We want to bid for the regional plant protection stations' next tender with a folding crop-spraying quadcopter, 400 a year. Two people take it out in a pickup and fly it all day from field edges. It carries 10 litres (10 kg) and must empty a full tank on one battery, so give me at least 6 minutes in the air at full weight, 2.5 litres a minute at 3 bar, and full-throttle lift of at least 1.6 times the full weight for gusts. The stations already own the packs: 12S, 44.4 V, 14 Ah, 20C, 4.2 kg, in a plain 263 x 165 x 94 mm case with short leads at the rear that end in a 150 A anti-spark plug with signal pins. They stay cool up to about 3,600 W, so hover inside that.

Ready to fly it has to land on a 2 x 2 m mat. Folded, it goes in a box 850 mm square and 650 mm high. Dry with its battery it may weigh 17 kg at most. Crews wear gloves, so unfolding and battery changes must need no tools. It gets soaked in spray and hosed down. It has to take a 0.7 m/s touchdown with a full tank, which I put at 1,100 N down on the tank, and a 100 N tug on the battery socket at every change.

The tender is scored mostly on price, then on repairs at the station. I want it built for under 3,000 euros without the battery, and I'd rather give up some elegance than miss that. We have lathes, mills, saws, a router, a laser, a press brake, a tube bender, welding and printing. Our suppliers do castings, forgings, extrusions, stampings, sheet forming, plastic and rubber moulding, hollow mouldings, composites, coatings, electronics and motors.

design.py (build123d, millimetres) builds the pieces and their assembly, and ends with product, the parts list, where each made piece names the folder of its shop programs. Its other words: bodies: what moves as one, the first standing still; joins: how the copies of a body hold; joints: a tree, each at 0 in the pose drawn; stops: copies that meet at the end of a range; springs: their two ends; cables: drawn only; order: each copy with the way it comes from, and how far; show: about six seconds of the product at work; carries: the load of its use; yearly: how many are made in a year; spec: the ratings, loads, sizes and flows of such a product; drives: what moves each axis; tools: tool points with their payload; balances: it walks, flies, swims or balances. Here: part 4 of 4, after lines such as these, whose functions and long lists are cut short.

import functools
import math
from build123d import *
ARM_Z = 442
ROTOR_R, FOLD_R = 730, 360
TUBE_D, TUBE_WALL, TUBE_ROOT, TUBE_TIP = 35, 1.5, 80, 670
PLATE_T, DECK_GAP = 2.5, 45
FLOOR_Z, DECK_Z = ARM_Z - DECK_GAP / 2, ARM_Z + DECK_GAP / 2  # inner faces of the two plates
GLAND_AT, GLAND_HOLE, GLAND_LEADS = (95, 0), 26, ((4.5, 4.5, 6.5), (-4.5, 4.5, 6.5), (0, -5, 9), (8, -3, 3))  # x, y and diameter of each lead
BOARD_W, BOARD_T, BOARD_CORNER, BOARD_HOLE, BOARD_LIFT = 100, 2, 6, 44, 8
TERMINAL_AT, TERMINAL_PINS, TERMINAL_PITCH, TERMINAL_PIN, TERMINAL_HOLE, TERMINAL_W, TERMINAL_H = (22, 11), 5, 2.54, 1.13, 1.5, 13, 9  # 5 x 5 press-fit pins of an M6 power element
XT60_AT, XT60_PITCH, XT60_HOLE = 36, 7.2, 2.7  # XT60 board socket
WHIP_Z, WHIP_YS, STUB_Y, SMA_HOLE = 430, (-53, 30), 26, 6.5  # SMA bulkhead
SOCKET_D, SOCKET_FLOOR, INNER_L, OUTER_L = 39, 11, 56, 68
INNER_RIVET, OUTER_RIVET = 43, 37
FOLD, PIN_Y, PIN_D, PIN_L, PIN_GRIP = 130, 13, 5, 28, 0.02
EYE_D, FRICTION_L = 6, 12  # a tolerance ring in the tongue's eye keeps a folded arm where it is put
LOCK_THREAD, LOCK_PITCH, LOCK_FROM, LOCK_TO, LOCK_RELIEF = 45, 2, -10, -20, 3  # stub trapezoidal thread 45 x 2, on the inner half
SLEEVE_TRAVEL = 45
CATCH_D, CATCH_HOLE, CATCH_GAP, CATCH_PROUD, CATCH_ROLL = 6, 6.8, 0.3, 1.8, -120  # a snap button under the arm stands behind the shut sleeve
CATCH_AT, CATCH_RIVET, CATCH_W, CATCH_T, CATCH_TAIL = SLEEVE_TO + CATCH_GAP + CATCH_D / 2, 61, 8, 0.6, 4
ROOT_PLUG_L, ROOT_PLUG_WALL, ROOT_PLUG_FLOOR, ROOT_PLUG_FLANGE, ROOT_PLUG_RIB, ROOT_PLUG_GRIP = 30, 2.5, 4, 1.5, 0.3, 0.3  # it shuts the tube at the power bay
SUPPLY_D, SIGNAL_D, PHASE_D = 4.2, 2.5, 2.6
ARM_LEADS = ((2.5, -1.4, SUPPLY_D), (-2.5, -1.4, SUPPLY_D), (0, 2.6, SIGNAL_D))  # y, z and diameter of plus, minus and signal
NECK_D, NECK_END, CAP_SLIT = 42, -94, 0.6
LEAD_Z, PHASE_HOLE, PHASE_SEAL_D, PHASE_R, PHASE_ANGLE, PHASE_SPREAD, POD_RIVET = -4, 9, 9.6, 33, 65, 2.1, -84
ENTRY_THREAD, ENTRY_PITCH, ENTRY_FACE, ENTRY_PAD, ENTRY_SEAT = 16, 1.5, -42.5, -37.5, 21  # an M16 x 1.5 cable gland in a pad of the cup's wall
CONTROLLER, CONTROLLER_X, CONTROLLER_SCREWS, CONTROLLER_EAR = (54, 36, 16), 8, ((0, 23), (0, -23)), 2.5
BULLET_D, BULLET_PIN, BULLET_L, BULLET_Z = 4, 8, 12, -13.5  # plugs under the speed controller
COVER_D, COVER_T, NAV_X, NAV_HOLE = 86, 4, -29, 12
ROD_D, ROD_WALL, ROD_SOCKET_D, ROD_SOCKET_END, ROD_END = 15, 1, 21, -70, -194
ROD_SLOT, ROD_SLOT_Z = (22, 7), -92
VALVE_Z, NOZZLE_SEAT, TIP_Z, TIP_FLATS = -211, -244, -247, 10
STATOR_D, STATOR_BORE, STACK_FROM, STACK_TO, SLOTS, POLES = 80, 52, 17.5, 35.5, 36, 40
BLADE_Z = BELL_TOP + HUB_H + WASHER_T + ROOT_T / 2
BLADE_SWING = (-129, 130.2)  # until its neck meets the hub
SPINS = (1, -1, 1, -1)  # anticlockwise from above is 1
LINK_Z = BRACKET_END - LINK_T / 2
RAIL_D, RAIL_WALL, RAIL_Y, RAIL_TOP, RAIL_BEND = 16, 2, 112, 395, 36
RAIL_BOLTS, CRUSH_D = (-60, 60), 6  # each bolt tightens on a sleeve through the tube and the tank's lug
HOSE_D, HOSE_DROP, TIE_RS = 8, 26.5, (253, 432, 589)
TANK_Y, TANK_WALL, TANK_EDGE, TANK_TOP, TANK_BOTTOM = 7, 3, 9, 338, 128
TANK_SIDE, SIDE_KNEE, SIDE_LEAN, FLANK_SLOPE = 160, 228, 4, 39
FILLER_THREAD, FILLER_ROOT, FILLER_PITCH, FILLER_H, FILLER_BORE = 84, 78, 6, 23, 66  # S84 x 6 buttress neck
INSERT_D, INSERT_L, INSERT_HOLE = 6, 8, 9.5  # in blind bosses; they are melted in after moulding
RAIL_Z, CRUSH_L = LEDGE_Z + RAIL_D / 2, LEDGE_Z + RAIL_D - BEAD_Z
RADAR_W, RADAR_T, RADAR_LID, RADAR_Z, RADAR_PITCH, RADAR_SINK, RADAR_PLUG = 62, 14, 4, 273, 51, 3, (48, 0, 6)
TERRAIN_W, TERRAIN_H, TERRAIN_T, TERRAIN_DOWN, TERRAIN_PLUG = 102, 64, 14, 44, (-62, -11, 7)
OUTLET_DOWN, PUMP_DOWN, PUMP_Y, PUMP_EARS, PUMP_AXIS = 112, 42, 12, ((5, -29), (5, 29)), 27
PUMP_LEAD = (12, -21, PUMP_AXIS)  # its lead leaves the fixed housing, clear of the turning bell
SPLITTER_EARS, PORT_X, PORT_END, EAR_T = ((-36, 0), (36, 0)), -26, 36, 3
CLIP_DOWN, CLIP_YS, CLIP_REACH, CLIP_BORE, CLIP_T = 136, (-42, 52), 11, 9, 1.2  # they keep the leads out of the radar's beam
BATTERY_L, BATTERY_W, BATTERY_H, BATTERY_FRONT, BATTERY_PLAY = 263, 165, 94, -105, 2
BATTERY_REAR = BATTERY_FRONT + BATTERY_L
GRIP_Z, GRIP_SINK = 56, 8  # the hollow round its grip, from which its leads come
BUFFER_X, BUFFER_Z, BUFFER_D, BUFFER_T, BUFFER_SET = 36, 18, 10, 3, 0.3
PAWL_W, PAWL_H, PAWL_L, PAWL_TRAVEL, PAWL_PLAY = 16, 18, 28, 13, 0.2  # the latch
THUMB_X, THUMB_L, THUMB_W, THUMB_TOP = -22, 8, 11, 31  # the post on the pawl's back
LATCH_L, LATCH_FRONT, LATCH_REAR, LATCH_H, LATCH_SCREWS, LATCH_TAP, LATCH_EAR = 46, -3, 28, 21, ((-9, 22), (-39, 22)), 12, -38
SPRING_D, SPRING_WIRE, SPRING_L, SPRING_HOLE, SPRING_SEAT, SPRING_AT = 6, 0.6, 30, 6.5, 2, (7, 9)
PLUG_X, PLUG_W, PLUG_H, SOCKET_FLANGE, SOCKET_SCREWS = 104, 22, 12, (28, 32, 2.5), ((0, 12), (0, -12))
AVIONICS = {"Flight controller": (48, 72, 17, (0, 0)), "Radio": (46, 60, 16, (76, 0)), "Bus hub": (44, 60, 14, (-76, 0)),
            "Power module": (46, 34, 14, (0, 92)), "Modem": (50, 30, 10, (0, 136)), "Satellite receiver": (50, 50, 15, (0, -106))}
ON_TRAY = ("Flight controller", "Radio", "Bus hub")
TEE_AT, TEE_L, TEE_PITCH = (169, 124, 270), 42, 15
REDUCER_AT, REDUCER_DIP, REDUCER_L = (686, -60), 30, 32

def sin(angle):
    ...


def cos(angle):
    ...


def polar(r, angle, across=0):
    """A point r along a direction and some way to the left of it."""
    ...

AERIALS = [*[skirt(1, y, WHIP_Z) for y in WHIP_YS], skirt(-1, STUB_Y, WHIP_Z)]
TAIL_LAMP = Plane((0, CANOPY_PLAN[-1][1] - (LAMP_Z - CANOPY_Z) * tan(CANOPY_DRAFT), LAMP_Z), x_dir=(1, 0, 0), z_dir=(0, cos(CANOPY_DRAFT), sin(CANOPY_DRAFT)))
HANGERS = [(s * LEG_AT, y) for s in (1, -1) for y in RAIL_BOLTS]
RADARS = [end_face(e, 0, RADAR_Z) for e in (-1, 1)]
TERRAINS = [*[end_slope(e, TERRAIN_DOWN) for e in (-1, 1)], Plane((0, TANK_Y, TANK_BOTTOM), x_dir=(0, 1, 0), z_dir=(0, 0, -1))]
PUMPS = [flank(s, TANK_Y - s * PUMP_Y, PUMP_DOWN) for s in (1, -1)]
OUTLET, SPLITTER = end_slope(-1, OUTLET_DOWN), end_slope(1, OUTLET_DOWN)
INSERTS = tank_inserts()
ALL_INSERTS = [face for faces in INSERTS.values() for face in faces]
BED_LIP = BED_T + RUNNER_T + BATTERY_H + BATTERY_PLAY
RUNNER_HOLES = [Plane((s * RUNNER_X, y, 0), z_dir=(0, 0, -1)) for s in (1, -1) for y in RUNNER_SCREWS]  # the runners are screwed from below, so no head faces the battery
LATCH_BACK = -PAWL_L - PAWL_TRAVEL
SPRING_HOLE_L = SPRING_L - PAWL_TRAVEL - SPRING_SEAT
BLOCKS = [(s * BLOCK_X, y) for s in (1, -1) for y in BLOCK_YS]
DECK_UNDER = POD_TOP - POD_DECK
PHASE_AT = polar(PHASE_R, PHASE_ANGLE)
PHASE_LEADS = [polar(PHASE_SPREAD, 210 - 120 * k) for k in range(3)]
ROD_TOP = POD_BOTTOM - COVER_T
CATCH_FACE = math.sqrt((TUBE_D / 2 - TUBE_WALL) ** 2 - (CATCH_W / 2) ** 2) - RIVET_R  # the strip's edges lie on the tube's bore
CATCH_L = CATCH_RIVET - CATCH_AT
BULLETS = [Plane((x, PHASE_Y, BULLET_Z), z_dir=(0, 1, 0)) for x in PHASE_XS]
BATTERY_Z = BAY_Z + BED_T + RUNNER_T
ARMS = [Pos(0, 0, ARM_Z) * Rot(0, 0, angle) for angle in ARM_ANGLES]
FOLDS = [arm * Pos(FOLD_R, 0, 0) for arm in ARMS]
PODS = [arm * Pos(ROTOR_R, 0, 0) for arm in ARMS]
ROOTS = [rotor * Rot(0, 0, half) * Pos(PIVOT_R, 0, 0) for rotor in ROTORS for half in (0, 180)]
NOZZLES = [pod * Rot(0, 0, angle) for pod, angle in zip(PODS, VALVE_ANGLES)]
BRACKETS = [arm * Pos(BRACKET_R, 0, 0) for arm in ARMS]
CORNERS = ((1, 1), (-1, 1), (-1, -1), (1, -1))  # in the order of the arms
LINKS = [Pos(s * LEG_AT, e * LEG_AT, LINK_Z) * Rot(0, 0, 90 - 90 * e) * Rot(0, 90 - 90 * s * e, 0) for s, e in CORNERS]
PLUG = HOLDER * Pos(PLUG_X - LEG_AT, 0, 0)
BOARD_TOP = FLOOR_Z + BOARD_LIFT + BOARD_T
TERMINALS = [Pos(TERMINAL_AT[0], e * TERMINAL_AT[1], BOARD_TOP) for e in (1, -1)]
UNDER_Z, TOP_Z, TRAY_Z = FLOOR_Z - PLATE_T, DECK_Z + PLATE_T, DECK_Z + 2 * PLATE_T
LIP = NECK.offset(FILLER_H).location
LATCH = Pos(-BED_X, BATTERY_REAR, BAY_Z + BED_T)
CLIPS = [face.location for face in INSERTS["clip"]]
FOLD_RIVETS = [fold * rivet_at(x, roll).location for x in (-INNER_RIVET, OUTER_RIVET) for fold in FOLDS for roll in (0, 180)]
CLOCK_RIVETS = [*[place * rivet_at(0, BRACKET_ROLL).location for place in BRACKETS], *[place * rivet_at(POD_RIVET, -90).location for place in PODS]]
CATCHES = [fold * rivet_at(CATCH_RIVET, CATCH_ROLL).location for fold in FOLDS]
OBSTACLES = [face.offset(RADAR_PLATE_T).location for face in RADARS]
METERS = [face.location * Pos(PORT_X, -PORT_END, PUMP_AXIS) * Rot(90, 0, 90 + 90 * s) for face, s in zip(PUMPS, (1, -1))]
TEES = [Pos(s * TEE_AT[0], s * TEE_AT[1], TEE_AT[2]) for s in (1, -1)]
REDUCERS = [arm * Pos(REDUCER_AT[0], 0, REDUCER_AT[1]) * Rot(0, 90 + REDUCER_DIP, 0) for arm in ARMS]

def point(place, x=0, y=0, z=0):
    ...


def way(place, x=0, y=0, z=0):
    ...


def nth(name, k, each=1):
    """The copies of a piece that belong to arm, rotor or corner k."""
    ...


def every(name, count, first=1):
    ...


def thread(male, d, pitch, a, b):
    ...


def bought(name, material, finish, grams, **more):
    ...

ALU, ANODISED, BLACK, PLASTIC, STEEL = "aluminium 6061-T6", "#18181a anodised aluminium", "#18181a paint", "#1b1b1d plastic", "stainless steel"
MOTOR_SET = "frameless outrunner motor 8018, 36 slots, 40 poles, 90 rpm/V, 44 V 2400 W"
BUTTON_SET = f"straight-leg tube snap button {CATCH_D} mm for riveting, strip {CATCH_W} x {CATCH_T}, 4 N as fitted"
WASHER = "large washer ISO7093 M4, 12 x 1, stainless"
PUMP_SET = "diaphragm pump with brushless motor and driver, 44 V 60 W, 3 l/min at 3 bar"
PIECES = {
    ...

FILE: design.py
    "Button leaf": bought(BUTTON_SET, "stainless spring steel 301", STEEL, 1.5, flexible=True),
    "Snap button": bought(BUTTON_SET, "stainless steel 304", "blackened steel", 1.2),
    "Rail washer": bought(WASHER, "stainless steel 304", STEEL, 0.8),
    "Bay washer": bought(WASHER, "stainless steel 304", STEEL, 0.8),
    "Lug washer": bought("penny washer M4, 16 x 1.2, stainless", "stainless steel 304", STEEL, 1.8),
    "Pod gland": bought("cable gland M16 x 1.5 with a three-hole insert, nylon, IP68", "pa6", PLASTIC, 7, threads=[thread(True, ENTRY_THREAD, ENTRY_PITCH, (0, 0, 0), (0, 0, -7))]),
    "Friction ring": bought(f"tolerance ring {PIN_D} x {EYE_D} x {FRICTION_L} for friction hinges, slips at 1.2 N m", "stainless spring steel 301", STEEL, 0.3),
    "Bullet plug": bought("sleeved 4 mm gold bullet plug, 70 A", "brass", "brass", 1.5),
    "Battery buffer": bought(f"self-adhesive rubber buffer {BUFFER_D} x {BUFFER_T}", "rubber EPDM", "black rubber", 0.3),
    "Lead clip": bought(f"nylon P-clip for {CLIP_BORE} mm, M4", "pa66", PLASTIC, 0.9),
    "Cable bush": bought("flanged nylon cable bush 13 x 10.5", "pa66", PLASTIC, 0.7),
    "Wave spring": bought("wave spring 6.4 x 12, 0.15 thick, 1.4 free, 20 N at 0.6", "stainless spring steel 301", STEEL, 0.1, flexible=True),
    "Preload spring": bought("wave spring 10.2 x 13.6, 0.2 thick, 2.0 free, 40 N at 0.9", "stainless spring steel 301", STEEL, 0.2, flexible=True),
    "Spacer": bought(f"aluminium round standoff M3 x {DECK_GAP}, threaded", "aluminium", BLACK, 2.6, threads=[thread(False, 3, 0.5, (0, 0, 0), (0, 0, DECK_GAP))]),
    "Board post": bought(f"hexagon standoff M3 x {BOARD_LIFT}, female-female, brass", "brass", "brass", 1.3, threads=[thread(False, 3, 0.5, (0, 0, 0), (0, 0, BOARD_LIFT))]),
    "Arm socket": bought("XT60 board socket with its keyed plug, 60 A", "pa66", "#e8b71a plastic", 7),
    "Arm fuse": bought("surface-mount fuse 80 A, 75 V DC, 12 x 10 x 5", "pa66", "white plastic", 1.5),
    "Power terminal": bought("press-fit power element 13 x 13, M6, 25 pins at 2.54, 250 A, with its screw and lug", "brass", "tin", 22),
    "Flight controller": bought("flight controller with inertial sensors and barometer, 5 V 3 W", "aluminium", "#3a3d42 paint", 85),
    "Radio": bought("control and data radio with fan, 12 V 6 W", "aluminium", BLACK, 65),
    "Bus hub": bought("CAN bus hub with isolated ports, 12 V 1 W", "ABS", PLASTIC, 35),
    "Power module": bought("power module, 60 V in, 5 V 3 A out", "aluminium", BLACK, 35),
    "Modem": bought("4G radio modem, 12 V 2 W", "ABS", PLASTIC, 22),
    "Satellite receiver": bought("satellite receiver with compass, 5 V 1 W", "ABS", PLASTIC, 35),
    "Cable grommet": bought("rubber grommet 26 x 22, 1.5 mm panel", "rubber EPDM", "black rubber", 2),
    "Lead grommet": bought("split strain-relief grommet 26 for four cables, 2.5 mm panel", "rubber EPDM", "black rubber", 4),
    "Phase sleeve": bought("split three-hole silicone cable seal with a flange, for a 9 mm hole in a 4 mm wall and 2.6 mm leads", "silicone", "black rubber", 0.4),
    "Whip antenna": bought("2.4 GHz swivel whip antenna on an SMA bulkhead", "TPE", PLASTIC, 16, threads=[thread(True, 6.35, 0.706, (0, 0, 0), (0, 0, -7))]),
    "Stub antenna": bought("4G swivel antenna on an SMA bulkhead", "TPE", PLASTIC, 18, threads=[thread(True, 6.35, 0.706, (0, 0, 0), (0, 0, -7))]),
    "Antenna nut": bought("SMA panel nut 1/4-36", "brass", "brass", 0.4, threads=[thread(False, 6.35, 0.706, (0, 0, 0), (0, 0, 2))]),
    "Tail lamp": bought("status LED module, 5 V 0.5 W", "PC", "#b9bcc0 plastic", 5),
    "Speed controller": bought("potted brushless speed controller, 12S, 80 A, with fixed 12 AWG supply leads and three 4 mm phase sockets", "aluminium", BLACK, 75),
    "Position lamp": bought("LED position lamp, 5 V 1 W", "PC", "clear", 4),
    "Nozzle body": bought("bayonet nozzle body with diaphragm drip-stop valve and clamp for 15 mm tube, 8 bar", "PP", PLASTIC, 24),
    "Nozzle cap": bought("quarter-turn bayonet nozzle cap, slotted for flat fan tips", "acetal (POM)", "#f0cf1c plastic", 6),
    "Spray tip": bought("flat fan spray tip 110-02, 0.8 l/min at 3 bar", "acetal (POM)", "#f0cf1c plastic", 2),
    "Tip seal": bought("flat seal 6 x 12 x 2, FKM", "rubber FKM", "black rubber", 0.3),
    "Hose reducer": bought("push-in hose reducer 8 to 6 mm, 10 bar", "acetal (POM)", "#171a26 plastic", 5),
    "Hose tee": bought("push-in hose Y connector 8 mm, 10 bar", "acetal (POM)", "#171a26 plastic", 9),
    "Hose tie": bought("cable tie 3.6 x 200, nylon, 180 N", "pa66", PLASTIC, 1, flexible=True),
    "Stator": bought(MOTOR_SET, "electrical steel and copper", "copper", 270),
    "Magnet ring": bought(MOTOR_SET, "steel", "blackened steel", 130),
    "Circlip": bought("shaft circlip DIN 471 10 x 1, groove 9.6 x 1.1", "spring steel", "blackened spring steel", 0.43),
    "Blade pivot": bought("shoulder screw 6 x 12, M5, ISO 7379, 12.9", "alloy steel 12.9", "blackened steel", 6.4, threads=[thread(True, 5, 0.8, (0, 0, -2.4), (0, 0, -9.5))]),
    "Left-hand pad": bought("foam grip tube 32 x 17 x 165", "foam", "#e0344e rubber", 12),
    "Right-hand pad": bought("foam grip tube 32 x 17 x 165", "foam", "#e0344e rubber", 12),
    "Crush sleeve": bought(f"spacer sleeve 4.3 x {CRUSH_D} x {CRUSH_L}, stainless", "stainless steel 304", STEEL, 3.9),
    "Rail plug": bought(f"ribbed end plug for {RAIL_D} x {RAIL_WALL} tube", "LDPE", PLASTIC, 1),
    "Tank insert": bought(f"heat-set insert M4 x {INSERT_L} for polyethylene, knurled and barbed, for a {INSERT_D} mm hole, aluminium", "aluminium", "#55524a anodised aluminium", 0.4,
                          threads=[thread(False, 4, 0.7, (0, 0, 0), (0, 0, -INSERT_L))]),
    "Filler cap": bought(f"tank screw cap S{FILLER_THREAD} x {FILLER_PITCH}, buttress thread, with a vent seat", "HDPE", "#34363a plastic", 38),
    "Vent valve": bought("snap-in duckbill air inlet valve 4 mm, FKM", "rubber FKM", "black rubber", 0.3),
    "Filler screen": bought("filler basket strainer 66 mm, 30 mesh", "PP", "white plastic", 10),
    "Outlet filter": bought("spin-weld tank outlet with pick-up tube, 50 mesh strainer and 10 mm tee", "HDPE", "#2a2a28 plastic", 38),
    "Pump": bought(PUMP_SET, "PP", PLASTIC, 215),
    "Pump rotor": bought(PUMP_SET, "steel", "blackened steel", 55),
    "Flow meter": bought("turbine flow meter, 0.3 to 6 l/min, 12 V", "acetal (POM)", PLASTIC, 22),
    "Obstacle radar": bought("24 GHz obstacle radar, 12 V 2 W", "PC", "#9d9da3 plastic", 70),
    "Terrain radar": bought("24 GHz terrain radar, 12 V 2 W", "PC", "#242527 plastic", 80),
    "Junction box": bought("sealed junction box for pump and bus leads, with a 60 V to 12 V 2 A converter", "PA6", PLASTIC, 50),
    "Battery": bought("smart lithium battery pack in a hard case, 12S 44.4 V 14 Ah 20C, with protection, thermistor and charge gauge on CAN", "ABS", "#202124 plastic", 4200),
    "Battery socket": bought("anti-spark panel socket with a screw flange and signal pins, 150 A, 280 A peak", "pa66", "#e08a2a plastic", 14),
    "Battery plug": bought("anti-spark keyed plug with signal pins, 150 A, 280 A peak", "pa66", "#e08a2a plastic", 14),
}

# Every screw without a lock nut is set in medium threadlocker. All inserts are heat-set and the outlet is spin-welded.
# The rotor's shaft slides into its bearings with retaining compound, which cures under the preload spring.
# Tank, liquid and battery hang on four through-bolts: a penny washer bears under each hollow lug, and no insert carries them.
BODIES, JOINS, JOINTS, STOPS, DRIVES, CABLES = {"frame": []}, [], [], [], [], []
CATCH_PRESSED = round(math.degrees((CATCH_PROUD + 0.4) / (CATCH_L - CATCH_TAIL)), 1)
WORLD = Location()
for k in range(4):
    n, blade_name = k + 1, "Anticlockwise blade" if SPINS[k] > 0 else "Clockwise blade"
    one = lambda name, shift=0: f"{name}-{n + shift}"
    BODIES[f"arm {n}"] = [*map(one, ("Outer hinge", "Outer tube", "Motor pod", "Pod clamp", "Speed controller", "Pod cover", "Position lamp", "Drop rod", "Nozzle body", "Spray tip",
                                     "Tip seal", "Nozzle cap", "Hose reducer", "Phase sleeve", "Stator base", "Stator", "Bearing outer ring", "Bearing spacer", "Pod gland", "Button leaf", "Button rivet")),
                          one("Bearing outer ring", 4), one("Clocking rivet", 4), one("Friction ring"), one("Cable bush", 4), one("Hose tie", 4), one("Hose tie", 8),
                          *nth("Clamp screw", k, 4), *nth("Cover screw", k, 4), *nth("Motor screw", k, 4), *nth("Controller screw", k, 2), *nth("Hinge rivet", k + 4, 2), *nth("Bullet plug", k, 3)]
    BODIES[f"sleeve {n}"], BODIES[f"catch {n}"] = [one("Lock sleeve"), one("Sleeve seal")], [one("Snap button")]
    BODIES[f"rotor {n}"] = [*map(one, ("Rotor bell", "Magnet ring", "Rotor shaft", "Circlip", "Preload spring", "Bearing inner ring", "Propeller hub", "Hub bridge", "Bridge screw")),
                            one("Bearing inner ring", 4), *nth("Hub screw", k, 4), *nth("Blade pivot", k, 2), *nth("Blade washer", k, 2), *nth("Wave spring", k, 2)]
    JOINS += [[one(a, i), one(b, j), how] for a, i, b, j, how in (
        ("Inner tube", 0, "Inner hinge", 0, "glue"), ("Outer tube", 0, "Outer hinge", 0, "glue"), ("Friction ring", 0, "Outer hinge", 0, "press"),
        ("Hinge pin", 0, "Inner hinge", 0, "press"), ("Leg bracket", 0, "Inner tube", 0, "clamp"), ("Arm grommet", 0, "Inner tube", 0, "press"),
        ("Arm seat", 0, "Inner tube", 0, "clamp"), ("Pod clamp", 0, "Outer tube", 0, "clamp"), ("Phase sleeve", 0, "Motor pod", 0, "press"), ("Position lamp", 0, "Pod cover", 0, "glue"),
        ("Drop rod", 0, "Pod cover", 0, "glue"), ("Nozzle body", 0, "Drop rod", 0, "clamp"), ("Stator", 0, "Stator base", 0, "glue"),
        ("Bearing outer ring", 0, "Stator base", 0, "press"), ("Bearing outer ring", 4, "Stator base", 0, "press"),
        ("Bearing inner ring", 0, "Rotor shaft", 0, "glue"), ("Bearing inner ring", 4, "Rotor shaft", 0, "glue"), ("Rotor shaft", 0, "Rotor bell", 0, "press"),
        ("Magnet ring", 0, "Rotor bell", 0, "press"), ("Circlip", 0, "Rotor shaft", 0, "snap"), ("Arm socket", 0, "Power board", -k, "solder"), ("Arm fuse", 0, "Power board", -k, "solder"),
        ("Hose tie", 0, "Inner tube", 0, "tie"), ("Hose tie", 4, "Outer tube", 0, "tie"), ("Hose tie", 8, "Outer tube", 0, "tie"),
        ("Cable bush", 0, "Inner hinge", 0, "glue"), ("Cable bush", 4, "Outer hinge", 0, "glue"), ("Root plug", 0, "Inner tube", 0, "press"),
        ("Canopy block", 0, "Canopy", -k, "glue"), ("Block insert", 0, "Canopy block", 0, "press"))]
    hand, copy = ("Left-hand", "Right-hand")[k % 2], k // 2 + 1
    JOINS += [[plug, one("Speed controller"), "press"] for plug in nth("Bullet plug", k, 3)]
    JOINS += [[one("Leg bracket"), f"{hand} leg-{copy}", "clamp"], [one("Rail link"), f"{hand} leg-{copy}", "clamp"], [one("Rail link"), f"Tank rail-{1 if CORNERS[k][0] > 0 else 2}", "clamp"]]
    JOINS += [[f"{hand} pad-{copy}", f"{hand} leg-{copy}", "press"], [one("Skid coupler"), f"{hand} leg-{copy}", "glue"], [one("Skid coupler"), f"Skid bar-{1 if CORNERS[k][0] > 0 else 2}", "glue"]]
    stowed, released = {f"blade {n}a": 90, f"blade {n}b": -90}, {f"catch {n}": CATCH_PRESSED}
    JOINTS += [{"name": f"fold {n}", "type": "hinge", "on": "frame", "moves": f"arm {n}", "at": point(FOLDS[k], y=PIN_Y), "axis": [0, 0, 1], "range": [0, FOLD],
                "after": {**released, f"sleeve {n}": 360 * SLEEVE_TRAVEL / LOCK_PITCH, **stowed}, "holds_by": [one("Outer hinge"), one("Inner hinge")]},
               {"name": f"catch {n}", "type": "hinge", "on": f"arm {n}", "moves": f"catch {n}", "at": point(CATCHES[k], -CATCH_TAIL, 0, CATCH_FACE), "axis": way(CATCHES[k], y=-1),
                "range": [0, CATCH_PRESSED], "flexes": one("Button leaf")},
               # the greased thread lets go after five turns, and the sleeve then slides, captive on its arm
               {"name": f"sleeve {n}", "type": "screw", "on": f"arm {n}", "moves": f"sleeve {n}", "at": point(FOLDS[k]), "axis": way(FOLDS[k], x=1), "pitch": LOCK_PITCH,
                "range": [0, 360 * SLEEVE_TRAVEL / LOCK_PITCH], "after": released, "comes_out": True},
               {"name": f"rotor {n}", "type": "hinge", "on": f"arm {n}", "moves": f"rotor {n}", "at": point(PODS[k], z=STACK_FROM), "axis": [0, 0, SPINS[k]]}]
    STOPS += [{"joint": f"fold {n}", "at": at, "between": [one("Outer hinge"), one("Inner hinge")]} for at in (0, FOLD)]
    for i, half in enumerate("ab"):
        BODIES[f"blade {n}{half}"] = [f"{blade_name}-{k // 2 * 2 + i + 1}"]
        JOINTS.append({"name": f"blade {n}{half}", "type": "hinge", "on": f"rotor {n}", "moves": f"blade {n}{half}", "at": point(ROOTS[2 * k + i], z=BLADE_Z), "axis": [0, 0, 1],
                       "range": sorted(SPINS[k] * angle for angle in BLADE_SWING), "holds_by": [f"Wave spring-{2 * k + i + 1}", *BODIES[f"blade {n}{half}"]]})
        STOPS += [{"joint": f"blade {n}{half}", "at": SPINS[k] * angle, "between": [one("Propeller hub"), *BODIES[f"blade {n}{half}"]]} for angle in BLADE_SWING]
    DRIVES.append({"joint": f"rotor {n}", "by": [one("Stator"), one("Magnet ring")], "rated": 3.2, "peak": 4.9, "speed": 3300 * 6})
for i, face in enumerate(PUMPS):
    BODIES[f"pump {i + 1}"] = [f"Pump rotor-{i + 1}"]
    JOINTS.append({"name": f"pump {i + 1}", "type": "hinge", "on": "frame", "moves": f"pump {i + 1}", "at": point(face.location, 30, 0, PUMP_AXIS), "axis": way(face.location, x=1)})
    DRIVES.append({"joint": f"pump {i + 1}", "by": [f"Pump-{i + 1}", f"Pump rotor-{i + 1}"], "rated": 0.15, "peak": 0.3, "speed": 3000 * 6})
    # the meter's stem is held and sealed by the collet and O-ring of the pump's push-in port
    JOINS += [[f"Flow meter-{i + 1}", f"Pump-{i + 1}", "press"], [f"Power terminal-{i + 1}", "Power board-1", "press"], [f"Battery buffer-{i + 1}", "Battery tray-1", "glue"]]
BODIES.update({"filler cap": ["Filler cap-1", "Cap gasket-1", "Vent valve-1"], "battery": ["Battery-1", "Battery plug-1"], "pawl": ["Battery pawl-1"]})
JOINTS += [{"name": "filler cap", "type": "screw", "on": "frame", "moves": "filler cap", "at": point(LIP), "axis": way(LIP, z=1), "pitch": FILLER_PITCH, "range": [0, 360 * FILLER_H / FILLER_PITCH], "comes_out": True},
           {"name": "pawl", "type": "slide", "on": "frame", "moves": "pawl", "at": point(LATCH, 0, *SPRING_AT), "axis": [-1, 0, 0], "range": [0, PAWL_TRAVEL]},
           {"name": "battery", "type": "slide", "on": "frame", "moves": "battery", "at": [0, 0, BATTERY_Z], "axis": [0, 1, 0], "range": [0, BATTERY_L + LATCH_REAR + 10], "after": {"pawl": PAWL_TRAVEL}, "comes_out": True}]
STOPS += [{"joint": "pawl", "at": at, "between": ["Battery pawl-1", "Latch housing-1"]} for at in (0, PAWL_TRAVEL)]
SPRINGS = [{"copy": "Pawl spring-1", "from": ["frame", point(LATCH, LATCH_BACK - SPRING_SEAT, *SPRING_AT)], "to": ["pawl", point(LATCH, SPRING_HOLE_L - PAWL_L, *SPRING_AT)]}]
TANK_INSERTS = every("Tank insert", len(ALL_INSERTS))
JOINS += [[f"{name}-1", "Avionics tray-1" if name in ON_TRAY else "Top plate-1", "glue"] for name in AVIONICS]  # on damping tape
JOINS += [[f"Rail plug-{k + 1}", f"Tank rail-{1 if s > 0 else 2}", "press"] for k, (s, e) in enumerate(CORNERS)]
JOINS += [[insert, "Tank-1", "press"] for insert in TANK_INSERTS]
JOINS += [["Outlet filter-1", "Tank-1", "weld"], ["Canopy seal-1", "Belly pan-1", "glue"], ["Filler screen-1", "Tank-1", "rests"], ["Cap gasket-1", "Filler cap-1", "press"], ["Tail lamp-1", "Canopy-1", "glue"],
          ["Cable grommet-1", "Belly pan-1", "snap"], ["Lead grommet-1", "Bottom plate-1", "snap"], ["Vent valve-1", "Filler cap-1", "snap"]]


#   44.4 V, 190 A peak: battery, anti-spark plug (the only hard stop), two 8 AWG leads, power board.
#   44.4 V, 48 A each: power board with an 80 A fuse for each arm, keyed XT60, the speed controller's own 12 AWG pair, speed controller, bullet plugs, three phase leads, stator. Each controller also feeds its lamp.
#     The pair has no joint in the arm: the pod's gland takes the pull of folding, and the XT60 is soldered on once the leads are through the root plug.
#   44.4 V, 1.5 A each, fused: power board, belly harness, junction box, pumps with their own drivers.
#   44.4 V, 0.4 A, on a fuse of its own: belly harness, the junction box's 12 V converter; the five radars and the flow meters.
#   12 V, 0.8 A: the board's converter; bus hub, radio and modem, and nothing outside the canopy.
#   5 V, 3 A: power module; flight controller, satellite receiver, tail lamp.
#   The flight controller reaches each speed controller by a lead in its arm, and pumps, meters and radars by the CAN pair in the harness.
#   The battery reports current, charge, cell voltages and temperature over its plug's signal pins and a data lead to the bus hub.
def cable(d, finish, *stations):
    """Each station is (body, place, point, direction), the last two in that place's axes."""
    CABLES.append({"d": d, "finish": finish, "through": [[body, point(place, *at), way(place, *to)] for body, place, at, to in stations]})


def fixed(*rows, place=WORLD):
    return [("frame", place, at, to) for at, to in rows]


OUT, IN, RISE, FALL, AFT, FORE = (1, 0, 0), (-1, 0, 0), (0, 0, 1), (0, 0, -1), (0, 1, 0), (0, -1, 0)
RED, DARK, HOSE = "red rubber", "black rubber", "#dfe3e6 plastic"
SOCKET_END, SOCKET_Z, PLUG_Z = BOARD_W / 2 + 12, BOARD_TOP + 4 - ARM_Z, TRAY_Z + 8
SLACK_FROM, SLACK_PITCH, SLACK_R = 140, 72, 9

for k, (s, e) in enumerate(CORNERS):
    arm, fold, pod, body = ARMS[k], FOLDS[k], PODS[k], f"arm {k + 1}"

    def through_arm(y, z):
        """From the root plug through the fold's two bushes and the pod's gland to the controller; two loose coils give the 30 mm that folding draws."""
        coils = [((SLACK_FROM + SLACK_PITCH * q / 4, y + SLACK_R * cos(90 * q), z + SLACK_R * sin(90 * q)), (SLACK_PITCH / math.tau, *polar(SLACK_R, 90 * q + 90))) for q in range(9)]
        return [*fixed(*[((TUBE_ROOT + x, 2 * y, 2 * z), OUT) for x in (ROOT_PLUG_L / 2, ROOT_PLUG_L + 2)], *coils, ((FOLD_R - INNER_RIVET, y, z), OUT), place=arm),
                *fixed(((-SOCKET_FLOOR - 3, y, z), OUT), place=fold), (body, fold, (SOCKET_FLOOR + 3, y, z), OUT), (body, fold, (OUTER_RIVET, y, z), OUT),
                *[(body, pod, (x, y, LEAD_Z + z), OUT) for x in (NECK_END, ENTRY_FACE, controller_end)]]

    controller_end = CONTROLLER_X - CONTROLLER[0] / 2
    for side, colour, lead in ((1, RED, ARM_LEADS[0]), (-1, DARK, ARM_LEADS[1])):
        cable(SUPPLY_D, colour, *fixed(((SOCKET_END, XT60_PITCH / 2 * side, SOCKET_Z), OUT), place=arm), *through_arm(*lead[:2]))
    cable(SIGNAL_D, DARK, *fixed(((s * 14, e * 38.5, PLUG_Z), (0, e, 0)), ((s * 14, e * 50, DECK_Z), (s * 0.2, 0, -1)), ((s * 48, e * 52, ARM_Z + 6), (s, e * 0.4, 0))), *through_arm(*ARM_LEADS[2][:2]))
    for phase, (face, (x, y)) in enumerate(zip(BULLETS, PHASE_LEADS)):  # each plug passes the deck's hole by itself, and the split sleeve goes in last
        cable(PHASE_D, DARK, *[(body, pod, (PHASE_AT[0] + x, PHASE_AT[1] + y, z), FALL) for z in (STACK_FROM - 3, DECK_UNDER - 6)],
              (body, pod, (PHASE_AT[0] + 3 * phase, CONTROLLER[1] / 2 + 3, BULLET_Z + 1), (0.1 + 0.3 * phase, -1, -0.3)), (body, pod * face.location, (0, 0, BULLET_L), FALL))
    cable(1.2, DARK, (body, pod, (NAV_X, 0, ROD_TOP + 5), RISE), (body, pod, (NAV_X + 2, 9, -11), (0.4, 0.6, 0.7)), (body, pod, (controller_end, 11, -5), OUT))
    # the hose of each arm: up beside the leg, along under the tube, and down inside the drop rod
    along = [*fixed(((s * 166, e * 126, 335), (-s * 0.1, e * 0.05, 1)), ((s * 163, e * 146, 392), (s * 0.1, e * 0.6, 0.8))), *fixed(((TIE_RS[0], 0, -HOSE_DROP), OUT), ((FOLD_R - 40, 0, -32), OUT), place=arm),
             (body, arm, (FOLD_R + 40, 0, -31), (1, 0, 0.1)), *[(body, arm, (r, 0, -HOSE_DROP), OUT) for r in TIE_RS[1:]], (body, REDUCERS[k], (0, 0, 3), RISE)]
    if s == e:
        start = fixed(((0, 0, TEE_L / 2 - 3), RISE), place=TEES[s < 0])
    else:  # across the tank's end from the other side's Y
        start = [*fixed(((0, e * TEE_PITCH / 2, 3 - TEE_L / 2), FALL), place=TEES[e < 0]),
                 *fixed(((-s * 128, TANK_Y + e * 122, 190), (s, -e * 0.2, -0.5)), ((0, TANK_Y + e * 111, 172), (s, 0, 0)), ((s * 128, TANK_Y + e * 122, 190), (s, e * 0.2, 0.5)),
                        ((s * TEE_AT[0], e * TEE_AT[1], TEE_AT[2]), RISE))]
    cable(HOSE_D, HOSE, *start, *along)
    cable(6, HOSE, (body, REDUCERS[k], (0, 0, REDUCER_L - 3), RISE), (body, pod, (-7, 0, ROD_SLOT_Z + 2), (0.55, 0, -0.83)), (body, pod, (0, 0, ROD_SLOT_Z - 26), FALL), (body, pod, (0, 0, ROD_END + 12), FALL))
# the pick-up tube, inside the tank, draws from its floor
cable(10, HOSE, *fixed(((0, 0, -8), FALL), place=OUTLET.location), *fixed(((0, -52, TANK_BOTTOM + 37), AFT), ((0, -16, TANK_BOTTOM + TANK_WALL + 4), (0, 0.5, -1))))
LEAD_EXIT = (46, BATTERY_REAR - GRIP_SINK, BATTERY_Z + GRIP_Z + 17)
for i, s in enumerate((1, -1)):
    pump_place = PUMPS[i].location
    cable(10, HOSE, *fixed(((s * 18, 0, 46), (s, 0, 0)), place=OUTLET.location), *fixed(((22, 0, 34), IN), place=METERS[i]))
    cable(HOSE_D, HOSE, *fixed(((PORT_X + 22, PORT_END - 2, PUMP_AXIS), OUT), place=pump_place), *fixed(((0, -s * TEE_PITCH / 2, 3 - TEE_L / 2), RISE), place=TEES[i]))
    cable(6.5, (RED, DARK)[i], *fixed(((s * 5, 0, -14), FALL), place=PLUG), *fixed(((GLAND_AT[0] + 4 + s * 4, 28, 382), FORE), ((GLAND_AT[0] + s * 4.5, 4.5, 408), RISE), ((GLAND_AT[0] + s * 4.5, 4.5, 421), RISE)),
          *fixed(((24, 0, TERMINAL_H + 4.5), IN), place=TERMINALS[i]))
    cable(6.5, (RED, DARK)[i], ("battery", PLUG, (s * 5, 0, 26), RISE), ("battery", WORLD, (PLUG_X - 28, 204 + s * 5, LINK_Z + 3), IN), ("battery", WORLD, (LEAD_EXIT[0] - s * 5, *LEAD_EXIT[1:]), FORE))
cable(3, DARK, ("battery", PLUG, (0, 3.5, 26), RISE), ("battery", WORLD, (PLUG_X - 28, 204, LINK_Z - 5), IN), ("battery", WORLD, (*LEAD_EXIT[:2], LEAD_EXIT[2] - 7), FORE))  # the battery's data lead
DATA_X, DATA_Y = GLAND_AT[0] + GLAND_LEADS[3][0], GLAND_LEADS[3][1]
cable(3, DARK, *fixed(((0, 3.5, -14), FALL), place=PLUG),
      *fixed(((DATA_X + 6, 24, 376), FORE), ((DATA_X, DATA_Y, 402), RISE), ((DATA_X, DATA_Y, 424), RISE), ((84, -20, 456), (-1, -0.5, 0)), ((34, -46, 458), (-1, -0.5, 0.1)), ((8, -58, DECK_Z + 4), (-1, -0.2, 0.9)),
             ((-56, -52, PLUG_Z), IN), ((-90, -32.5, PLUG_Z - 1), AFT)))


def in_clip(side, rear, place):
    """A lead's station in a clip low on the tank's flank; place 0 to 3 is where it lies in the bundle."""
    y, z = polar(2.3, 45 + 90 * place)
    return fixed(((0, y - CLIP_REACH, z + CLIP_BORE / 2 + CLIP_T), (side, 0, 0)), place=CLIPS[2 * (side < 0) + rear])


def to_box(d, side, port, *stations):
    """A lead under the tank that ends in the junction box's left (1) or right (-1) end."""
    cable(d, DARK, *stations, *fixed(((-side * 30, 5 * port - 10, 12), (side, 0, 0)), place=SPLITTER.location))


def by_clips(d, side, place, first, *stations):
    """Such a lead, through both clips of its side (first 0) or the rear one (1)."""
    to_box(d, side, place, *stations, *[at for rear in range(first, 2) for at in in_clip(side, rear, place)], *fixed(((side * (52 + 2 * place), 86, 132 + 3 * place), (0, 1, 0.3))))


plug_of = lambda face: fixed((TERRAIN_PLUG, IN), place=face.location)
by_clips(3, 1, 0, 0, *fixed((RADAR_PLUG, OUT), place=OBSTACLES[0]), *fixed(((82, -146, 240), (0, 0.3, -1)), ((66, -100, 165), (-0.2, 0.6, -0.8))))
by_clips(3, -1, 0, 0, *plug_of(TERRAINS[0]), *fixed(((-68, -100, 163), (0.3, 0.6, -0.8))))
by_clips(3, -1, 3, 0, *plug_of(TERRAINS[2]), *fixed(((-36, -70, 126), (-1, 0, 0.4))))
to_box(3, -1, 4, *fixed((RADAR_PLUG, OUT), place=OBSTACLES[1]), *fixed(((-82, 162, 240), (0, -0.3, -1)), ((-70, 122, 175), (0.3, -0.6, -0.8))))
to_box(3, 1, 4, *plug_of(TERRAINS[1]), *fixed(((74, 120, 172), (-0.1, -0.6, -0.8))))
for i, s in enumerate((1, -1)):
    by_clips(4, s, 1, 1, *fixed((PUMP_LEAD, FORE), place=PUMPS[i].location), *fixed(((s * 62, 20 if s > 0 else 8, 133), (-s, 0.7, -0.3))))
by_clips(2.5, 1, 2, 1, *fixed(((-12.5, 0, 15), IN), place=METERS[0]), *fixed(((60, 14, 126), (-0.6, 1, 0))))
to_box(2.5, -1, 2, *fixed(((-12.5, 0, 15), IN), place=METERS[1]), *fixed(((-78, 92, 142), (0.8, 0.6, 0))))
HARNESS_AT = (-47, 10)  # its header on the power board, clear of the battery's lugs
cable(9, DARK, *fixed(((-30, 4, 20), IN), place=SPLITTER.location),
      *fixed(((118, 140, 184), (0.7, 0.3, 0.6)), ((150, 140, 255), (0, 0.1, 1)), ((136, 148, 305), (-0.5, 0, 1)), ((106, 118, 358), (-0.2, -1, 0.2)), ((GLAND_AT[0], 22, 368), FORE),
             ((GLAND_AT[0], -5, 400), RISE), ((GLAND_AT[0], -5, 421), RISE), ((GLAND_AT[0], -5, BOARD_TOP), RISE), ((GLAND_AT[0] - 29, -3, BOARD_TOP + 29), IN),
             ((HARNESS_AT[0] + 29, HARNESS_AT[1], BOARD_TOP + 29), IN), ((*HARNESS_AT, BOARD_TOP), FALL)))
LOW_PLUG_Z = TOP_Z + 6  # of the units on the top plate
for rows in ((((0, 38.5, PLUG_Z), AFT), ((0, 72.5, LOW_PLUG_Z), AFT)),  # power module to flight controller
             (((0, -38.5, PLUG_Z), FORE), ((0, -81, LOW_PLUG_Z), FORE)),  # satellite receiver
             (((24, 0, PLUG_Z), OUT), ((53, 0, PLUG_Z), OUT)),  # radio
             (((-24, 0, PLUG_Z), IN), ((-54, 0, PLUG_Z), IN)),  # bus hub
             (((-76, -32.5, PLUG_Z - 1), FORE), ((-50, -64, PLUG_Z + 3), OUT), ((50, -64, PLUG_Z + 3), OUT), ((76, -30, PLUG_Z), AFT)),  # 12 V, hub to radio
             (((-62, 32.5, PLUG_Z - 1), AFT), ((-36, 72, PLUG_Z), AFT), ((-36, 118, LOW_PLUG_Z), AFT), ((-25, 136, LOW_PLUG_Z - 1), OUT)),  # 12 V, hub to modem
             (((24, 26, PLUG_Z), OUT), ((36, 60, PLUG_Z), AFT), ((36, 118, LOW_PLUG_Z), AFT), ((25, 136, LOW_PLUG_Z - 1), IN)),  # flight controller to modem
             (((-14, 72.5, LOW_PLUG_Z), FORE), ((-8, 59, DECK_Z), FALL), ((-8, 46, BOARD_TOP), FALL)),  # board to power module
             (((-62, -32.5, PLUG_Z - 1), FORE), ((-32, -56, PLUG_Z + 3), OUT), ((-8, -59, DECK_Z), FALL), ((0, -46, BOARD_TOP), FALL))):  # board to hub
    cable(2.5, DARK, *fixed(*rows))
cable(2, DARK, *fixed(((0, 0, -6), FALL), place=TAIL_LAMP.location), *fixed(((0, 130, 440), FORE), ((6, 58, DECK_Z), RISE), ((6, 36, PLUG_Z + 4), FORE)))
for face, y in zip(AERIALS[:2], (-18, 18)):  # the radio's two aerials
    cable(1.2, DARK, *fixed(((0, 0, -7), FALL), place=face.location), *fixed(((118, face.origin.Y, 442), RISE), ((117, (face.origin.Y + y) / 2, DECK_Z - 1), RISE), ((99, y, PLUG_Z - 3), IN)))
cable(1.2, DARK, *fixed(((0, 0, -7), FALL), place=AERIALS[2].location),  # the modem's
      *fixed(((-118, STUB_Y, 442), RISE), ((-117, 40, DECK_Z), (0, 0.5, 1)), ((-80, 70, PLUG_Z), (1, 1, 0)), ((-44, 128, LOW_PLUG_Z), (0.6, 1, 0)), ((-25, 144, LOW_PLUG_Z - 1), OUT)))


def put(copies, way_in=None, travel=30, **more):
    return {"put": [copies] if isinstance(copies, str) else list(copies), **({"from": list(way_in), "travel": travel} if way_in else {}), **more}


def group(name, *steps):
    return {"group": name, "steps": list(steps)}


def riveted(name, places, first, count=1):
    return [put(f"{name}-{i + 1}", way(places[i], z=1), 10) for i in range(first, first + count)]


ORDER = []
for k in range(4):
    n = k + 1
    one = lambda name, shift=0: f"{name}-{n + shift}"
    out, back, left = way(ARMS[k], x=1), way(ARMS[k], x=-1), way(ARMS[k], y=1)
    ORDER += [
        group(f"bell {n}", put(one("Rotor bell")), put(one("Rotor shaft"), RISE, 45), put(one("Magnet ring"), FALL, 35), put(one("Preload spring"), FALL, 35)),
        group(f"motor {n}", put(one("Stator base")), put([one("Bearing outer ring", 4), one("Bearing inner ring", 4)], FALL), put(one("Bearing spacer"), FALL),
              put([one("Bearing outer ring"), one("Bearing inner ring")], FALL), put(one("Stator"), RISE), put(f"@bell {n}", RISE, 40), put(one("Circlip"), FALL, 10)),
        group(f"pod {n}", put(one("Motor pod")), put(one("Pod gland"), back, 70), put(f"@motor {n}", RISE, 10), put(nth("Motor screw", k, 4), FALL, 45),
              put(one("Phase sleeve"), FALL, 35), put(one("Speed controller"), FALL), put(nth("Controller screw", k, 2), FALL, 35),
              put(nth("Bullet plug", k, 3), path=[[(BULLET_PIN + 1) * v for v in left], [0, 0, -15]])),
        group(f"lance {n}", put(one("Pod cover")), put(one("Position lamp"), FALL, 15), put(one("Drop rod"), FALL, 55)),
        group(f"nozzle {n}", put(one("Nozzle body")), put(one("Tip seal"), FALL, 10), group(f"tip {n}", put(one("Nozzle cap")), put(one("Spray tip"), RISE)),
              put(f"@tip {n}", FALL, turn={"at": point(PODS[k]), "axis": RISE, "angle": 90})),
        group(f"arm {n}", put(one("Inner hinge")), put(one("Cable bush"), back, 60), put(one("Inner tube"), back, 50), *riveted("Hinge rivet", FOLD_RIVETS, 2 * k, 2),
              put(one("Leg bracket"), back, 135), *riveted("Clocking rivet", CLOCK_RIVETS, k), put(one("Leg bolt", 4), left, 32), put(one("Leg nut", 4), way(ARMS[k], y=-1), 10), put(one("Arm grommet"), back, 80),
              put(one("Root plug"), back, ROOT_PLUG_L + 5),
              group(f"tongue {n}", put(one("Outer hinge")), put(one("Friction ring"), RISE, 35)), put(f"@tongue {n}", out, 15), put(one("Hinge pin"), RISE, 40),
              put(one("Cable bush", 4), out, 70), put(one("Outer tube"), out, 65), *riveted("Hinge rivet", FOLD_RIVETS, 2 * k + 8, 2),
              group(f"sleeve {n}", put(one("Lock sleeve")), put(one("Sleeve seal"), out, 10)), put(f"@sleeve {n}", path=[[12 * v for v in out], [330 * v for v in out]], lead=LOCK_PITCH, at=point(FOLDS[k])),
              put([one("Button leaf"), one("Snap button")], path=[[7 * v for v in way(CATCHES[k], z=-1)], [300 * v for v in out]]), *riveted("Button rivet", CATCHES, k),
              put(f"@pod {n}", out, 40), put(one("Pod clamp"), RISE, 50), *riveted("Clocking rivet", CLOCK_RIVETS, k + 4), put(nth("Clamp screw", k, 4), RISE),
              put(f"@lance {n}", FALL, 15), put(nth("Cover screw", k, 4), FALL, 15),
              put(f"@nozzle {n}", FALL, 20)),
        group(f"propeller {n}", put(one("Propeller hub")), put(nth("Blade washer", k, 2), RISE, 15), put(BODIES[f"blade {n}a"] + BODIES[f"blade {n}b"], RISE), put(nth("Wave spring", k, 2), RISE, 10),
              put(one("Hub bridge"), RISE, 10), put(one("Bridge screw"), RISE, 15), put(nth("Blade pivot", k, 2), RISE))]
ORDER += [
    group("board", put("Power board-1"), put(every("Arm fuse", 4), RISE, 15), put(every("Arm socket", 4), RISE, 15), put(every("Power terminal", 2), RISE, 15)),
    group("floor", put("Bottom plate-1"), put("Lead grommet-1", RISE, 10)), put("@floor"), put(every("Board post", 4), RISE, 10), put(every("Board screw", 4), FALL, 10),
    put(every("Spacer", 8), RISE), put(every("Spacer screw", 8), FALL, 12), put(every("Arm seat", 4), RISE, 50), put(every("Seat screw", 16), FALL, 12),
    put("Top plate-1", RISE), put(every("Spacer screw", 4, 9), RISE, 12), put(every("Seat screw", 8, 17), RISE, 12),
    *[put(f"@arm {k + 1}", way(arm, x=1), 70) for k, arm in enumerate(ARMS)], put(every("Clocking screw", 4), RISE, 12), put(every("Pinch bolt", 8), RISE, 40),
    put("@board", RISE, 50), put(every("Board screw", 4, 5), RISE, 45),
    group("tray", put("Avionics tray-1"), put([f"{name}-1" for name in ON_TRAY], RISE, 20)), put("@tray", RISE, 10), put(every("Tray screw", 4), RISE, 15),
    put([f"{name}-1" for name in AVIONICS if name not in ON_TRAY], RISE, 20),
    group("pan", put("Belly pan-1"), put("Cable grommet-1", FALL, 10), put("Canopy seal-1", RISE, 10)), put("@pan", FALL, 15),
    group("canopy", put("Canopy-1"), *[group(f"block {n}", put(f"Canopy block-{n}"), put(f"Block insert-{n}", FALL, 10)) for n in range(1, 5)],
          *[put(f"@block {i + 1}", IN if x > 0 else OUT, 20) for i, (x, y) in enumerate(BLOCKS)],
          *[put(name, way(face.location, z=1), 15) for name, face in zip(("Whip antenna-1", "Whip antenna-2", "Stub antenna-1", "Tail lamp-1"), [*AERIALS, TAIL_LAMP])],
          *[put(f"Antenna nut-{i + 1}", way(face.location, z=-1), 12) for i, face in enumerate(AERIALS)]),
    put("@canopy", RISE, 110), put(every("Canopy screw", 4), FALL, 15)]
for i, (s, rear, front) in enumerate(((1, 0, 3), (-1, 1, 2))):
    steps = [put(f"Skid bar-{i + 1}")]
    for k, to in ((rear, AFT), (front, FORE)):
        name = f"{('Left-hand', 'Right-hand')[k % 2]} %s-{k // 2 + 1}"
        steps += [put(f"Skid coupler-{k + 1}", to, 20), group(f"leg {k + 1}", put(name % "leg"), put(name % "pad", along=name % "leg"), put(f"Rail link-{k + 1}", RISE, 50)), put(f"@leg {k + 1}", to, 20)]
    ORDER.append(group(f"skid {i + 1}", *steps))
UNITS = [*zip(every("Radar plate", 2), RADARS, (2, 2)), *zip(every("Terrain radar", 3), TERRAINS, (4, 4, 4)), *zip(("@pump 1", "@pump 2"), PUMPS, (2, 2)), ("Junction box-1", SPLITTER, 2),
         *zip(every("Lead clip", 4), INSERTS["clip"], (1, 1, 1, 1))]  # each with its face and the number of its screws
UNIT_SCREWS = [every("Unit screw", unit[2], 1 + sum(before[2] for before in UNITS[:i])) for i, unit in enumerate(UNITS)]
ORDER += [
    *[group(f"pump {i + 1}", put([f"Pump-{i + 1}", f"Pump rotor-{i + 1}"]), put(f"Flow meter-{i + 1}", way(METERS[i], z=1), 15)) for i in range(2)],
    group("cap", put("Filler cap-1"), put("Cap gasket-1", way(LIP, z=-1)), put("Vent valve-1", way(LIP, z=-1))),
    group("latch", put("Latch housing-1"), group("pawl", put("Battery pawl-1"), put("Pawl spring-1", IN, 35)), put("@pawl", FALL, THUMB_TOP + 4)),
    group("battery tray", put("Battery tray-1"), put(every("Battery buffer", 2), AFT, 10), put("@latch", RISE, 25), put(every("Latch screw", 2), FALL, 12),
          *[put(f"Battery runner-{i + 1}", path=[[0, 0, 2], [-s * 25, 0, 0], [0, 0, BED_LIP]]) for i, s in enumerate((1, -1))], put(every("Runner screw", len(RUNNER_HOLES)), FALL, 10)),
    group("undercarriage", put("Tank-1"), *[put(insert, way(face.location, z=1), 15) for insert, face in zip(TANK_INSERTS, ALL_INSERTS)], put("Outlet filter-1", way(OUTLET.location, z=1), 12),
          *[step for (name, face, _), screws in zip(UNITS, UNIT_SCREWS) for step in (put(name, way(face.location, z=1), 15), put(screws, way(face.location, z=1), 15))],
          *[step for i, place in enumerate(OBSTACLES) for step in (put(f"Obstacle radar-{i + 1}", way(place, z=1), 15), put(nth("Radar screw", i, 4), way(place, z=1), 20))],
          put("@battery tray", RISE, 45), put(every("Bay washer", 4), RISE, 10), put(every("Bay screw", 4), RISE, 15), put(every("Tank rail", 2), RISE, 35),
          put(every("Crush sleeve", 4), RISE, CRUSH_L + 4), put(every("Rail washer", 4), RISE, 10),
          *[put(f"{name}-{i + 1}", path=[[0, 0, -1], [math.copysign(40, x), 0, 0]]) for name in ("Lug washer", "Rail nut") for i, (x, y) in enumerate(HANGERS)], put(every("Rail screw", 4), RISE, 55),
          *[put(f"@skid {i + 1}", path=[[0, 0, 28], [s * 160, 0, 0]]) for i, s in enumerate((1, -1))],
          group("socket", put("Plug holder-1"), put("Battery socket-1", FORE, 20), put(every("Socket screw", 2), AFT, 15), put(every("Socket nut", 2), FORE, 15)), put("@socket", AFT, 40),
          put(every("Link bolt", 2), AFT, 65), put(every("Link bolt", 2, 3), FORE, 65), put(every("Link nut", 2), FORE, 15), put(every("Link nut", 2, 3), AFT, 15),
          put(every("Holder screw", 2), OUT), *[put(nth("Link screw", k, 2), way(place, x=1), 25) for k, place in enumerate(LINKS[1:])],
          put("Filler screen-1", way(LIP, z=1), 40), put("@cap", way(LIP, z=1), 25, lead=FILLER_PITCH, at=point(LIP)),
          put(every("Rail plug", 4), RISE, 12)),
    put("@undercarriage", FALL, 45),
    *[step for k, place in enumerate(BRACKETS) for step in (put(f"Leg bolt-{k + 1}", way(place, y=1), 32), put(f"Leg nut-{k + 1}", way(place, y=-1), 10))],
    put(every("Hose tee", 2), FALL, 20), *[put(f"Hose reducer-{k + 1}", way(arm, y=1), 150) for k, arm in enumerate(ARMS)], put(every("Hose tie", 12), in_place="tied"),
    *[put(f"@propeller {n}", RISE, 15) for n in range(1, 5)], put(every("Hub screw", 16), RISE, 25),
    put("Battery-1", AFT, BATTERY_L + 40, aside={"Battery pawl-1": [-PAWL_TRAVEL, 0, 0]}), put("Battery plug-1", AFT, 15)]

ALL = range(1, 5)
SPRAYING = lambda turns: {**{f"rotor {n}": 360 * turns for n in ALL}, "pump 1": 360 * turns, "pump 2": 360 * turns}
UNLOCKED = lambda f: {**{f"sleeve {n}": f * 360 * SLEEVE_TRAVEL / LOCK_PITCH for n in ALL}, **{f"blade {n}{half}": f * angle for n in ALL for half, angle in (("a", 90), ("b", -90))}}
PRESSED = lambda f: {f"catch {n}": f * CATCH_PRESSED for n in ALL}

product = {
    "name": "Folding crop-spraying quadcopter",
    "yearly": 400,
    "pieces": PIECES,
    "bodies": BODIES,
    "joins": JOINS,
    "joints": JOINTS,
    "stops": STOPS,
    "springs": SPRINGS,
    "drives": DRIVES,
    "tools": [{"on": "Tank-1", "at": [0, TANK_Y, SIDE_KNEE], "payload_kg": 10}],
    "balances": True,
    "carries": [{"on": ["Tank-1"], "newtons": 215}],  # the liquid, and at full throttle 0.7 g more on it, the tank and the battery
    "cables": CABLES,
    "order": ORDER,
    "show": [{"move": SPRAYING(6), "seconds": 3, "steady": True}, {"move": PRESSED(1), "seconds": 0.2}, {"move": UNLOCKED(1), "seconds": 1}, {"move": {f"fold {n}": FOLD for n in ALL}, "seconds": 1.5},
             {"move": {f"fold {n}": 0 for n in ALL}, "seconds": 1}, {"move": UNLOCKED(0), "seconds": 0.8}, {"move": PRESSED(0), "seconds": 0.2}],
    "spec": {"grams": 17800, "volts": 44.4, "watts": 3600,
             "loads": [{"on": "Tank-1", "newtons": 1100, "way": [0, 0, -1]},  # a touchdown at 0.7 m/s with a full tank
                       {"on": "Battery socket-1", "newtons": 100, "way": [0, 1, 0]}],  # unplugging
             "flows": [{"of": "water", "bar": 0, "in": [0, TANK_Y, SIDE_KNEE], "out": point(OUTLET.location, 16, 0, 46), "bore": 6},
                       {"of": "water", "bar": 3, "in": point(NOZZLES[0], z=ROD_END + 10), "out": point(NOZZLES[0], z=TIP_Z - 10), "bore": 1}]},
}
